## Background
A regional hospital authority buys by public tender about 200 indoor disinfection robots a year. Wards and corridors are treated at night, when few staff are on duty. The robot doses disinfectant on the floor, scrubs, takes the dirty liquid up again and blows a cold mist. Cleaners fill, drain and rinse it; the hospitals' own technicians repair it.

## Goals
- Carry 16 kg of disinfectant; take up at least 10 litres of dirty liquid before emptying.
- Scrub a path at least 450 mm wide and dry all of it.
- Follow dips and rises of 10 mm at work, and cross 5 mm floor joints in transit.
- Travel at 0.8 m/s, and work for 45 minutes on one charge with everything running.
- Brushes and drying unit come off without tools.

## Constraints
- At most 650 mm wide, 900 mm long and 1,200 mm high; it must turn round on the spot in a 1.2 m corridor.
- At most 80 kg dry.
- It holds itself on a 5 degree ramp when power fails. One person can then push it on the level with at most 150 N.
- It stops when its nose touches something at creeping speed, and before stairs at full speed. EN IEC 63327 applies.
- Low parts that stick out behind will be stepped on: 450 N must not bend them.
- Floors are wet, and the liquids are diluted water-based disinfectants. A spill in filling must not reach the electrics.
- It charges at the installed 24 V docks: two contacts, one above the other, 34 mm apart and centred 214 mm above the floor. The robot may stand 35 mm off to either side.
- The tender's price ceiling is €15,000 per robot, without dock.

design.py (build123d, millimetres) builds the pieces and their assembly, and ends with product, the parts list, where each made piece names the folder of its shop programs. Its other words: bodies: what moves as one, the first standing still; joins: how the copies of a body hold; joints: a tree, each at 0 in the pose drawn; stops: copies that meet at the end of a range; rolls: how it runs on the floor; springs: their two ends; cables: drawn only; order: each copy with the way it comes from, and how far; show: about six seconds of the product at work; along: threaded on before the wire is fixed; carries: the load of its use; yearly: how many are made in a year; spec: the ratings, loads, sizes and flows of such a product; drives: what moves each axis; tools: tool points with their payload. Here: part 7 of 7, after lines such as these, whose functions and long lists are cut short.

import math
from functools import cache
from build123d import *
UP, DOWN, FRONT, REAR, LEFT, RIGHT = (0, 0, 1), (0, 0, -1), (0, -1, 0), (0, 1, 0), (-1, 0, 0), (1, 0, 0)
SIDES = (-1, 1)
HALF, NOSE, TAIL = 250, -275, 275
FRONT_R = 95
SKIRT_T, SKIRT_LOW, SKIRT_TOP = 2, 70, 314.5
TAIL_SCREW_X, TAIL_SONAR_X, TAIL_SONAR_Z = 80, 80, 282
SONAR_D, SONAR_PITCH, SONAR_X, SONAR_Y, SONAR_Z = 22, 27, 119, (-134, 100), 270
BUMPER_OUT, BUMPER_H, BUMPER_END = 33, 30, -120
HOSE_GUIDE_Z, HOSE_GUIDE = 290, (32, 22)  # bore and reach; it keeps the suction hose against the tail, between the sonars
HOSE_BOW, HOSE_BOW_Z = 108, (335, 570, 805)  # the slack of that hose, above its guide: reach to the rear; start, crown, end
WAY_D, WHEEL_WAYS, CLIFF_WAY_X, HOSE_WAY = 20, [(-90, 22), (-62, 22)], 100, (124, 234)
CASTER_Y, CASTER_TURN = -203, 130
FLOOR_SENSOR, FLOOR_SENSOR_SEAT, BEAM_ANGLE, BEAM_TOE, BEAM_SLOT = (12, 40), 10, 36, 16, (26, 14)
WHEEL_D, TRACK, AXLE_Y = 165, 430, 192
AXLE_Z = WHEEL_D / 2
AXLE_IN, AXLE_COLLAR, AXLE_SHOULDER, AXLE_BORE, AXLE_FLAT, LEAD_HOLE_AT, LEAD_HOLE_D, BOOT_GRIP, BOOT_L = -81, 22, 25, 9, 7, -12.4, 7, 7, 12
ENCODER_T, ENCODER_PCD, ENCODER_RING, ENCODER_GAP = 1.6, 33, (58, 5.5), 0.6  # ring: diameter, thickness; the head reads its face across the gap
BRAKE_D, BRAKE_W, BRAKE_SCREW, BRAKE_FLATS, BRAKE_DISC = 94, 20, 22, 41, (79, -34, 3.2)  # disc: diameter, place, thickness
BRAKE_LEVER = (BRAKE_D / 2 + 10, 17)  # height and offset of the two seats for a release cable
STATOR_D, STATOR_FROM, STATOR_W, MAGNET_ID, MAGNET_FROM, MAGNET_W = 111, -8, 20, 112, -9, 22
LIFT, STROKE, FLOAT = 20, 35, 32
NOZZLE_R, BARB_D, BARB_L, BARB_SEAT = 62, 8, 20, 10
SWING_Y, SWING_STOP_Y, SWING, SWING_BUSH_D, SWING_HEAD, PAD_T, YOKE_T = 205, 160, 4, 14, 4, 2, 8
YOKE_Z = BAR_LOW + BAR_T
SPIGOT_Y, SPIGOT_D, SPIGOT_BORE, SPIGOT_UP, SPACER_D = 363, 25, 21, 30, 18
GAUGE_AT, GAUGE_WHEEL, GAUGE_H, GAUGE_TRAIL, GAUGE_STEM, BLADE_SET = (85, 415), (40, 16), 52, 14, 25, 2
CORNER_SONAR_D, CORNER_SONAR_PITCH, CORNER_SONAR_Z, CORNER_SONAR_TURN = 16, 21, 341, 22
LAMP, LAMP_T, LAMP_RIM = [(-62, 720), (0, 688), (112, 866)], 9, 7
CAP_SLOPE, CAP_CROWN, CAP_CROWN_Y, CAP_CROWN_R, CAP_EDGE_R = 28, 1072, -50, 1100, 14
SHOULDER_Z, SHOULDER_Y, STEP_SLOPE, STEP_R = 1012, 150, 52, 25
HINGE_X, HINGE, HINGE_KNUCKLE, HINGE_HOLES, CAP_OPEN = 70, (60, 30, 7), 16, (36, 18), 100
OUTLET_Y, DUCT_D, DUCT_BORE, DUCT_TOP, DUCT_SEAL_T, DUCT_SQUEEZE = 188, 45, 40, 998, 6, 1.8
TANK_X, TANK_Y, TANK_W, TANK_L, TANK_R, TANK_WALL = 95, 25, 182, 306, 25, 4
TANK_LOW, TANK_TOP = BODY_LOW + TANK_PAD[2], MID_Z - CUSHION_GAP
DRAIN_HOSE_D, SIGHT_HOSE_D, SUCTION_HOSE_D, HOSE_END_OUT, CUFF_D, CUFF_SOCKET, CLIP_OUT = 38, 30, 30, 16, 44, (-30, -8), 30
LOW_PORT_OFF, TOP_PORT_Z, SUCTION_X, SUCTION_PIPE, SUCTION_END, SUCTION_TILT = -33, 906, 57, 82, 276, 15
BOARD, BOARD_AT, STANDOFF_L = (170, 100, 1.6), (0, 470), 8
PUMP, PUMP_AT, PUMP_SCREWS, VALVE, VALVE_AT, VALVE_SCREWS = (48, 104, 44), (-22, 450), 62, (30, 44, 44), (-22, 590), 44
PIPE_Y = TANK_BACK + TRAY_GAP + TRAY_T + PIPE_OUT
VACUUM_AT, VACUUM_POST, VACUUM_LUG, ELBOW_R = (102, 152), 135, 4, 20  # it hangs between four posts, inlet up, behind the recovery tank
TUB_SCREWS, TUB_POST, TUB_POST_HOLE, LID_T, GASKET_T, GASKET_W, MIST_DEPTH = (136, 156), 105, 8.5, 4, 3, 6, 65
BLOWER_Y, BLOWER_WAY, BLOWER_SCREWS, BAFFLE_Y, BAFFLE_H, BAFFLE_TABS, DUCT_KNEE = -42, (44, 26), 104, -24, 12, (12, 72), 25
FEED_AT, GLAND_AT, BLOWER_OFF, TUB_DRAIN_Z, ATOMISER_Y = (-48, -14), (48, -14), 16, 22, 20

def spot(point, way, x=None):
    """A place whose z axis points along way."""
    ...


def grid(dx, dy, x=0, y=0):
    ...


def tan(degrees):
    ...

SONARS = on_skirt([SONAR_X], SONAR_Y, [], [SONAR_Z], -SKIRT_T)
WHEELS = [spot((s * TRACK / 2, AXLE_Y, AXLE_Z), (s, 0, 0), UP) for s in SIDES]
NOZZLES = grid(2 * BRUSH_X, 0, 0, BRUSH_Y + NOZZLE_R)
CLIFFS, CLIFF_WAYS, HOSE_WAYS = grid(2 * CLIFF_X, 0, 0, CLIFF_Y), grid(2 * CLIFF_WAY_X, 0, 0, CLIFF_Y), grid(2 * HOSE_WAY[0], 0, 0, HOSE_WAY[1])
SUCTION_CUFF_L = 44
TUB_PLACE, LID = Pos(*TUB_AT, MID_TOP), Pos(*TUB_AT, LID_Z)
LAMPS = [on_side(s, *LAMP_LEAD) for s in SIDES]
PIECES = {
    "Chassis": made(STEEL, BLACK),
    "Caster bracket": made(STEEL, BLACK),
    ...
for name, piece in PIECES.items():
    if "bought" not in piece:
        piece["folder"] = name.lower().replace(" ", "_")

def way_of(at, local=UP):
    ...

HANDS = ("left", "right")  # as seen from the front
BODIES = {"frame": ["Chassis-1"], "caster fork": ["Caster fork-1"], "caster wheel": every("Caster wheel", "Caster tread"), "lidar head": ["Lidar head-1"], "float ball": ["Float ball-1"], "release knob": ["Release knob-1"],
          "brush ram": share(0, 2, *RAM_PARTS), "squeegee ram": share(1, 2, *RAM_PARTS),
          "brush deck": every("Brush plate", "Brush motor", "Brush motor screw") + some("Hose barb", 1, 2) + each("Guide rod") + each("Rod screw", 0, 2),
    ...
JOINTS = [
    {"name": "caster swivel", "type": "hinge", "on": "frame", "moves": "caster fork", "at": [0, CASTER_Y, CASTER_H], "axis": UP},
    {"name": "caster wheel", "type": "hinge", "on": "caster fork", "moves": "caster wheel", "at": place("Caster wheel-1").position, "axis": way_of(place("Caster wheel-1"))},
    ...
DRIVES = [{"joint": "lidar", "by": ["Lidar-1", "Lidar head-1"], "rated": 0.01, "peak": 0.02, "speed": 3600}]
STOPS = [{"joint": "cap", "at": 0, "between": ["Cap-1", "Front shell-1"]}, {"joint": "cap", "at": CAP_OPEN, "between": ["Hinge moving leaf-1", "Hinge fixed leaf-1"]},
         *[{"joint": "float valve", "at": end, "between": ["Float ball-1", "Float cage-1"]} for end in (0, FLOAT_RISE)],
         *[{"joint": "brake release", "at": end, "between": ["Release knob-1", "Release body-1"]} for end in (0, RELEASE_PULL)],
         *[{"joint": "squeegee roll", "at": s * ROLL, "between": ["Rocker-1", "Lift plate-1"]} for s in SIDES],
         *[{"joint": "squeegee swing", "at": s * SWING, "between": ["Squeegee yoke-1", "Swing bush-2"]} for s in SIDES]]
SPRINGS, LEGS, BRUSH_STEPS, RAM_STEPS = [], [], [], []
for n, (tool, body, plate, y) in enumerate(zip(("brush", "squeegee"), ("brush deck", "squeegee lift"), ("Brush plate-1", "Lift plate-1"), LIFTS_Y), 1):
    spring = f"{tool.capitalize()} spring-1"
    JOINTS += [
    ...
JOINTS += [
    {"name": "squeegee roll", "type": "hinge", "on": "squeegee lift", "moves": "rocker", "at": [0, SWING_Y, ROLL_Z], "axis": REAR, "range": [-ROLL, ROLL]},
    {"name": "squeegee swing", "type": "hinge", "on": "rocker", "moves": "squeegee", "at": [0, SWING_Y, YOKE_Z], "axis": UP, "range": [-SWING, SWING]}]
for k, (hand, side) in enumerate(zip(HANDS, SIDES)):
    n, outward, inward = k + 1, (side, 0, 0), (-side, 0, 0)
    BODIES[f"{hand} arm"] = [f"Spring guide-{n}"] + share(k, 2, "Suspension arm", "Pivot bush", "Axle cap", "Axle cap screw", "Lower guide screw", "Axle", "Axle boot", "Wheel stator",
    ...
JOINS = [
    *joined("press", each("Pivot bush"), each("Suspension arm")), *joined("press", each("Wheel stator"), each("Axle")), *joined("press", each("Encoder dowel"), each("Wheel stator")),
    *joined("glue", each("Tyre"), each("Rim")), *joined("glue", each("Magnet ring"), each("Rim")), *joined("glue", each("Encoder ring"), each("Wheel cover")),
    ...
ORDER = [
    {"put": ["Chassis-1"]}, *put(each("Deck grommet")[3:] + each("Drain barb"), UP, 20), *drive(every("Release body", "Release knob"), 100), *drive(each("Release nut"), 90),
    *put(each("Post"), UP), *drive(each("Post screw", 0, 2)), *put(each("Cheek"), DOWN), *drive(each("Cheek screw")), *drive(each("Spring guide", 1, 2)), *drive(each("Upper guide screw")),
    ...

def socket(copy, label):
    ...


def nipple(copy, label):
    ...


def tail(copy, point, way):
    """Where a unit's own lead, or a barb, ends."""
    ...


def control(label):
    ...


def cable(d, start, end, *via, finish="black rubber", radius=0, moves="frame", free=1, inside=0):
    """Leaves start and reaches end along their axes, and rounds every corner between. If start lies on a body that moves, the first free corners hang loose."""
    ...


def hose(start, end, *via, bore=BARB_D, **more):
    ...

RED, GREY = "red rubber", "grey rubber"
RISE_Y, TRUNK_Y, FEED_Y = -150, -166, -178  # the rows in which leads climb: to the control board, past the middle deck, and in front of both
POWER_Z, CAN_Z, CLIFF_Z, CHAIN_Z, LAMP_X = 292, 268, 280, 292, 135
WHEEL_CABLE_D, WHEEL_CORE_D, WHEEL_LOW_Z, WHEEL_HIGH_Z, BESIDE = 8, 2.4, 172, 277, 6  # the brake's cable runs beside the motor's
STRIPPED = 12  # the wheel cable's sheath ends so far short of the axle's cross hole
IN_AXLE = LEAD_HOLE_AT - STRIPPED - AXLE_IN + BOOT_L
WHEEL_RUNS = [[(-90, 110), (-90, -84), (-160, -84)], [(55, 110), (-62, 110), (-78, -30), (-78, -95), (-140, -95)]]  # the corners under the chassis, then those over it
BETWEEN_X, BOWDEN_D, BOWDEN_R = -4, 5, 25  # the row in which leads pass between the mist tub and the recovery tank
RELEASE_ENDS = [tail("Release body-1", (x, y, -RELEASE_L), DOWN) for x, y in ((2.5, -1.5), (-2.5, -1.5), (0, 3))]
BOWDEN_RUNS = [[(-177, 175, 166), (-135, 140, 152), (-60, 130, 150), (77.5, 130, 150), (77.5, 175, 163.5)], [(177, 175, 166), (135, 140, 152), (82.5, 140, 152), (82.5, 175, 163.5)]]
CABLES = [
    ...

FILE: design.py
    # The suction hose slides in its guide, and the bow above it pays out the squeegee's whole stroke and swing.
    cable(SUCTION_HOSE_D, tail("Hose spigot-1", (0, 0, SPIGOT_UP), UP), tail("Suction cuff-1", (0, 0, -SUCTION_CUFF_L), DOWN), (0, SPIGOT_Y, 125), *[(0, TAIL + HOSE_GUIDE[1], z) for z in (245, HOSE_BOW_Z[0])],
          (0, TAIL + HOSE_GUIDE[1] + HOSE_BOW, HOSE_BOW_Z[1]), (SUCTION_X - (TOP_PORT_Z - HOSE_BOW_Z[2]) * tan(SUCTION_TILT), SUCTION_END + ELBOW_R, HOSE_BOW_Z[2]), finish="dark grey rubber", moves="squeegee", free=2)]
for k, (hand, s) in enumerate(zip(HANDS, SIDES)):
    front, side, rear, back = (f"Sonar-{n}" for n in (3 * k + 1, 3 * k + 2, 3 * k + 3, len(SONARS) + k + 1))
    ends = {(copy, way): socket(copy, way * s) for copy in (front, side, rear, back) for way in SIDES}
    ahead, behind = (tail(f"Floor sensor-{k + n}", (0, 0, FLOOR_SENSOR[1]), UP) for n in (1, 3))
    loop = (behind * Pos(0, 0, 21)).position
    can, cliff, chain = (control(label).position for label in (("wheels", "brushes")[k], f"{hand}_cliff", f"{hand}_sonars"))
    climb = lambda to: ((to.X, RISE_Y, 380), (to.X, to.Y, 405))
    run = lambda off: [*[(x, y, WHEEL_LOW_Z + off) for x, y in WHEEL_RUNS[k] if y > 0], *[(WHEEL_WAYS[k][0], WHEEL_WAYS[k][1] - 1.5 + off, z + off) for z in (WHEEL_LOW_Z, WHEEL_HIGH_Z)],
                       *[(x, y, WHEEL_HIGH_Z + off) for x, y in WHEEL_RUNS[k] if y < 0]]
    CABLES += [
        cable(WHEEL_CABLE_D, tail(f"Axle-{k + 1}", (0, 0, AXLE_IN - BOOT_L), DOWN), socket("Wheel driver-1", hand), (s * 92, AXLE_Y, AXLE_Z), (s * 92, 150, WHEEL_LOW_Z), *run(0), moves=f"{hand} arm", free=3, inside=IN_AXLE),
        cable(3, socket(f"Wheel brake-{k + 1}", "coil"), socket("Wheel driver-1", f"{hand}_brake"), (s * 150, 145, WHEEL_LOW_Z + BESIDE), (s * 100, 140, WHEEL_LOW_Z + BESIDE), *run(BESIDE),
              radius=3.3 * WHEEL_CABLE_D, moves=f"{hand} arm", free=1),
        cable(BOWDEN_D, tail(f"Wheel brake-{k + 1}", (BRAKE_LEVER[0], s * BRAKE_LEVER[1], BRAKE_W / 2), RIGHT), RELEASE_ENDS[k], *BOWDEN_RUNS[k], radius=BOWDEN_R, moves=f"{hand} arm", free=1),
        cable(3.5, socket(("Wheel driver-1", "Brush driver-1")[k], "can"), control(("wheels", "brushes")[k]), (s * 80, RISE_Y, CAN_Z), (can.X, RISE_Y, CAN_Z), *climb(can), finish=GREY),
        cable(3, socket(f"Cliff sensor-{k + 1}", "signal"), control(f"{hand}_cliff"), (s * 140, -258, 190), (*CLIFF_WAYS[k], 190), (*CLIFF_WAYS[k], CLIFF_Z), (cliff.X, RISE_Y, CLIFF_Z), *climb(cliff), finish=GREY),
        cable(3, ahead, control(f"{hand}_floor"), (ahead * Pos(0, 0, 14)).position, (s * 110, -172, 428), (s * 110, -148, BOARD_AT[1] - 20), finish=GREY),
        cable(3, ends[front, -1], control(f"{hand}_sonars"), (s * 62, -266, SONAR_Z), (s * 62, -245, 258), (s * 150, -240, 258), (s * 150, -240, CHAIN_Z), (s * 70, -235, CHAIN_Z), (chain.X, RISE_Y, CHAIN_Z), *climb(chain), finish=GREY),
        cable(3, ends[front, 1], ends[side, -1], (s * (HALF - SKIRT_T - 7), NOSE + SKIRT_T + 7, SONAR_Z), radius=FRONT_R - 12, finish=GREY),
        cable(3, ends[side, 1], ends[rear, -1], *[(s * (HALF - SKIRT_T - 7), y, z) for y, z in ((-92, SONAR_Z), (-76, CHAIN_Z - 4), (20, CHAIN_Z - 4), (45, SONAR_Z))], finish=GREY),
        cable(3, ends[rear, 1], tail(f"Corner sonar-{k + 1}", (-(CORNER_SONAR_PITCH + CORNER_SONAR_D) / 2, 0, -7), LEFT), (s * 241, 152, SONAR_Z), (s * 236, 152, 216), (s * 229, 183, 216), (s * 229, 183, 290), finish=GREY),
        cable(3, tail(f"Corner sonar-{k + 1}", (0, 0, -14), DOWN), ends[back, -1], (s * 200, 171, CORNER_SONAR_Z), (s * 190, 232, 310), (s * 134, 264, TAIL_SONAR_Z), finish=GREY),
        cable(3, spot((loop.X, TAIL - SKIRT_T - 14, loop.Z), FRONT), behind, loop, finish=GREY),
        cable(3, control(f"{hand}_lamp"), LAMPS[k] * spot((0, 0, LAMP_T - 5), DOWN), (s * LAMP_X, -148, 490), (s * LAMP_X, TRUNK_Y, 560), (s * LAMP_X, TRUNK_Y, 742), (s * 180, -158, 742), (s * 182, -100, 742), (s * 182, 10.8, 742), finish=GREY),
        hose(tail(f"Hose barb-{k + 1}", (0, 0, BARB_L), UP), nipple("Diverter valve-1", hand), (*NOZZLES[k], 185), (s * 120, 75, 166), (*HOSE_WAYS[k], 164), (*HOSE_WAYS[k], 470), (HOSE_WAYS[k][0], PIPE_Y, VALVE_AT[1] - 14), moves="brush deck", free=2)]
    for across, outer in grid(WHEEL_CORE_D + 0.1, WHEEL_CORE_D + 0.1, 0, (WHEEL_CORE_D + 0.1) / 2):  # the three phases and the sensors' bundle go on to the board beside the stator
        x, z, bend = 0.4 - outer, LEAD_HOLE_AT - 0.9 + outer, 3 * WHEEL_CORE_D + 0.1 + outer
        way = [((x, across, LEAD_HOLE_AT - STRIPPED), UP), ((x, across, z - bend), UP), ((x + bend, across, z), RIGHT), ((12, across, z), RIGHT), ((23 - 3 * outer, across, STATOR_FROM - ENCODER_T - 0.5 * outer), (2.5 + 4 * outer, 0, 1))]
        CABLES.append({"d": WHEEL_CORE_D, "finish": GREY if across > 0 and outer > 0 else RED, "through": [[f"{hand} arm", (WHEELS[k] * Pos(p)).position, way_of(WHEELS[k], Vector(u).normalized())] for p, u in way]})

TOOLS_DOWN = {"brush lift": STROKE, "brush float": STROKE - LIFT, "squeegee lift": STROKE, "squeegee float": STROKE - LIFT}
product = {
    "name": "Indoor disinfection robot", "yearly": 200, "pieces": PIECES, "bodies": BODIES, "joins": JOINS, "joints": JOINTS, "stops": STOPS, "springs": SPRINGS, "drives": DRIVES,
    "rolls": {"along": FRONT, "wheels": [["left wheel", "Tyre-1"], ["right wheel", "Tyre-2"]]},
    "cables": CABLES, "order": ORDER,
    "tools": [{"on": "Tank-1", "at": [-TANK_X, TANK_Y, (TANK_LOW + TANK_TOP) / 2], "payload_kg": 16}],
    "carries": [{"on": ["Tank-1"], "newtons": 160}],
    "show": [{"move": {"brush lift": LIFT, "squeegee lift": LIFT, "lidar": 720, "caster swivel": 270 - CASTER_TURN}, "seconds": 0.9},
             {"move": TOOLS_DOWN | {"lidar": 1080}, "seconds": 0.5},
             {"move": {"roll": 600, "left brush": 1440, "right brush": 1440, "lidar": 3600, "caster wheel": 917, "left gauge wheel": 1719, "right gauge wheel": 1719, "squeegee swing": SWING}, "seconds": 2.5, "steady": True},
             {"move": dict.fromkeys(TOOLS_DOWN, 0) | {"squeegee swing": 0, "cap": CAP_OPEN}, "seconds": 1.4}, {"move": {"cap": 0}, "seconds": 0.9}],
    "spec": {"grams": 60000, "size": [None, 2 * (HALF + BUMPER_OUT), CAP_CROWN], "volts": 24,
             "loads": [{"on": "Squeegee bar-1", "newtons": 450, "way": DOWN, "at": [GAUGE_AT[0] / 2, SPIGOT_Y, YOKE_Z]}],  # a foot on the raised bar, up to the load at which its castors land
             "flows": [{"of": "air", "bar": 0.003, "in": (LID * Pos(BLOWER_OFF, BLOWER_Y, LID_T / 2)).position, "out": [0, OUTLET_Y, SHOULDER_Z - 4], "bore": BLOWER_WAY[1] - 2}]},
}
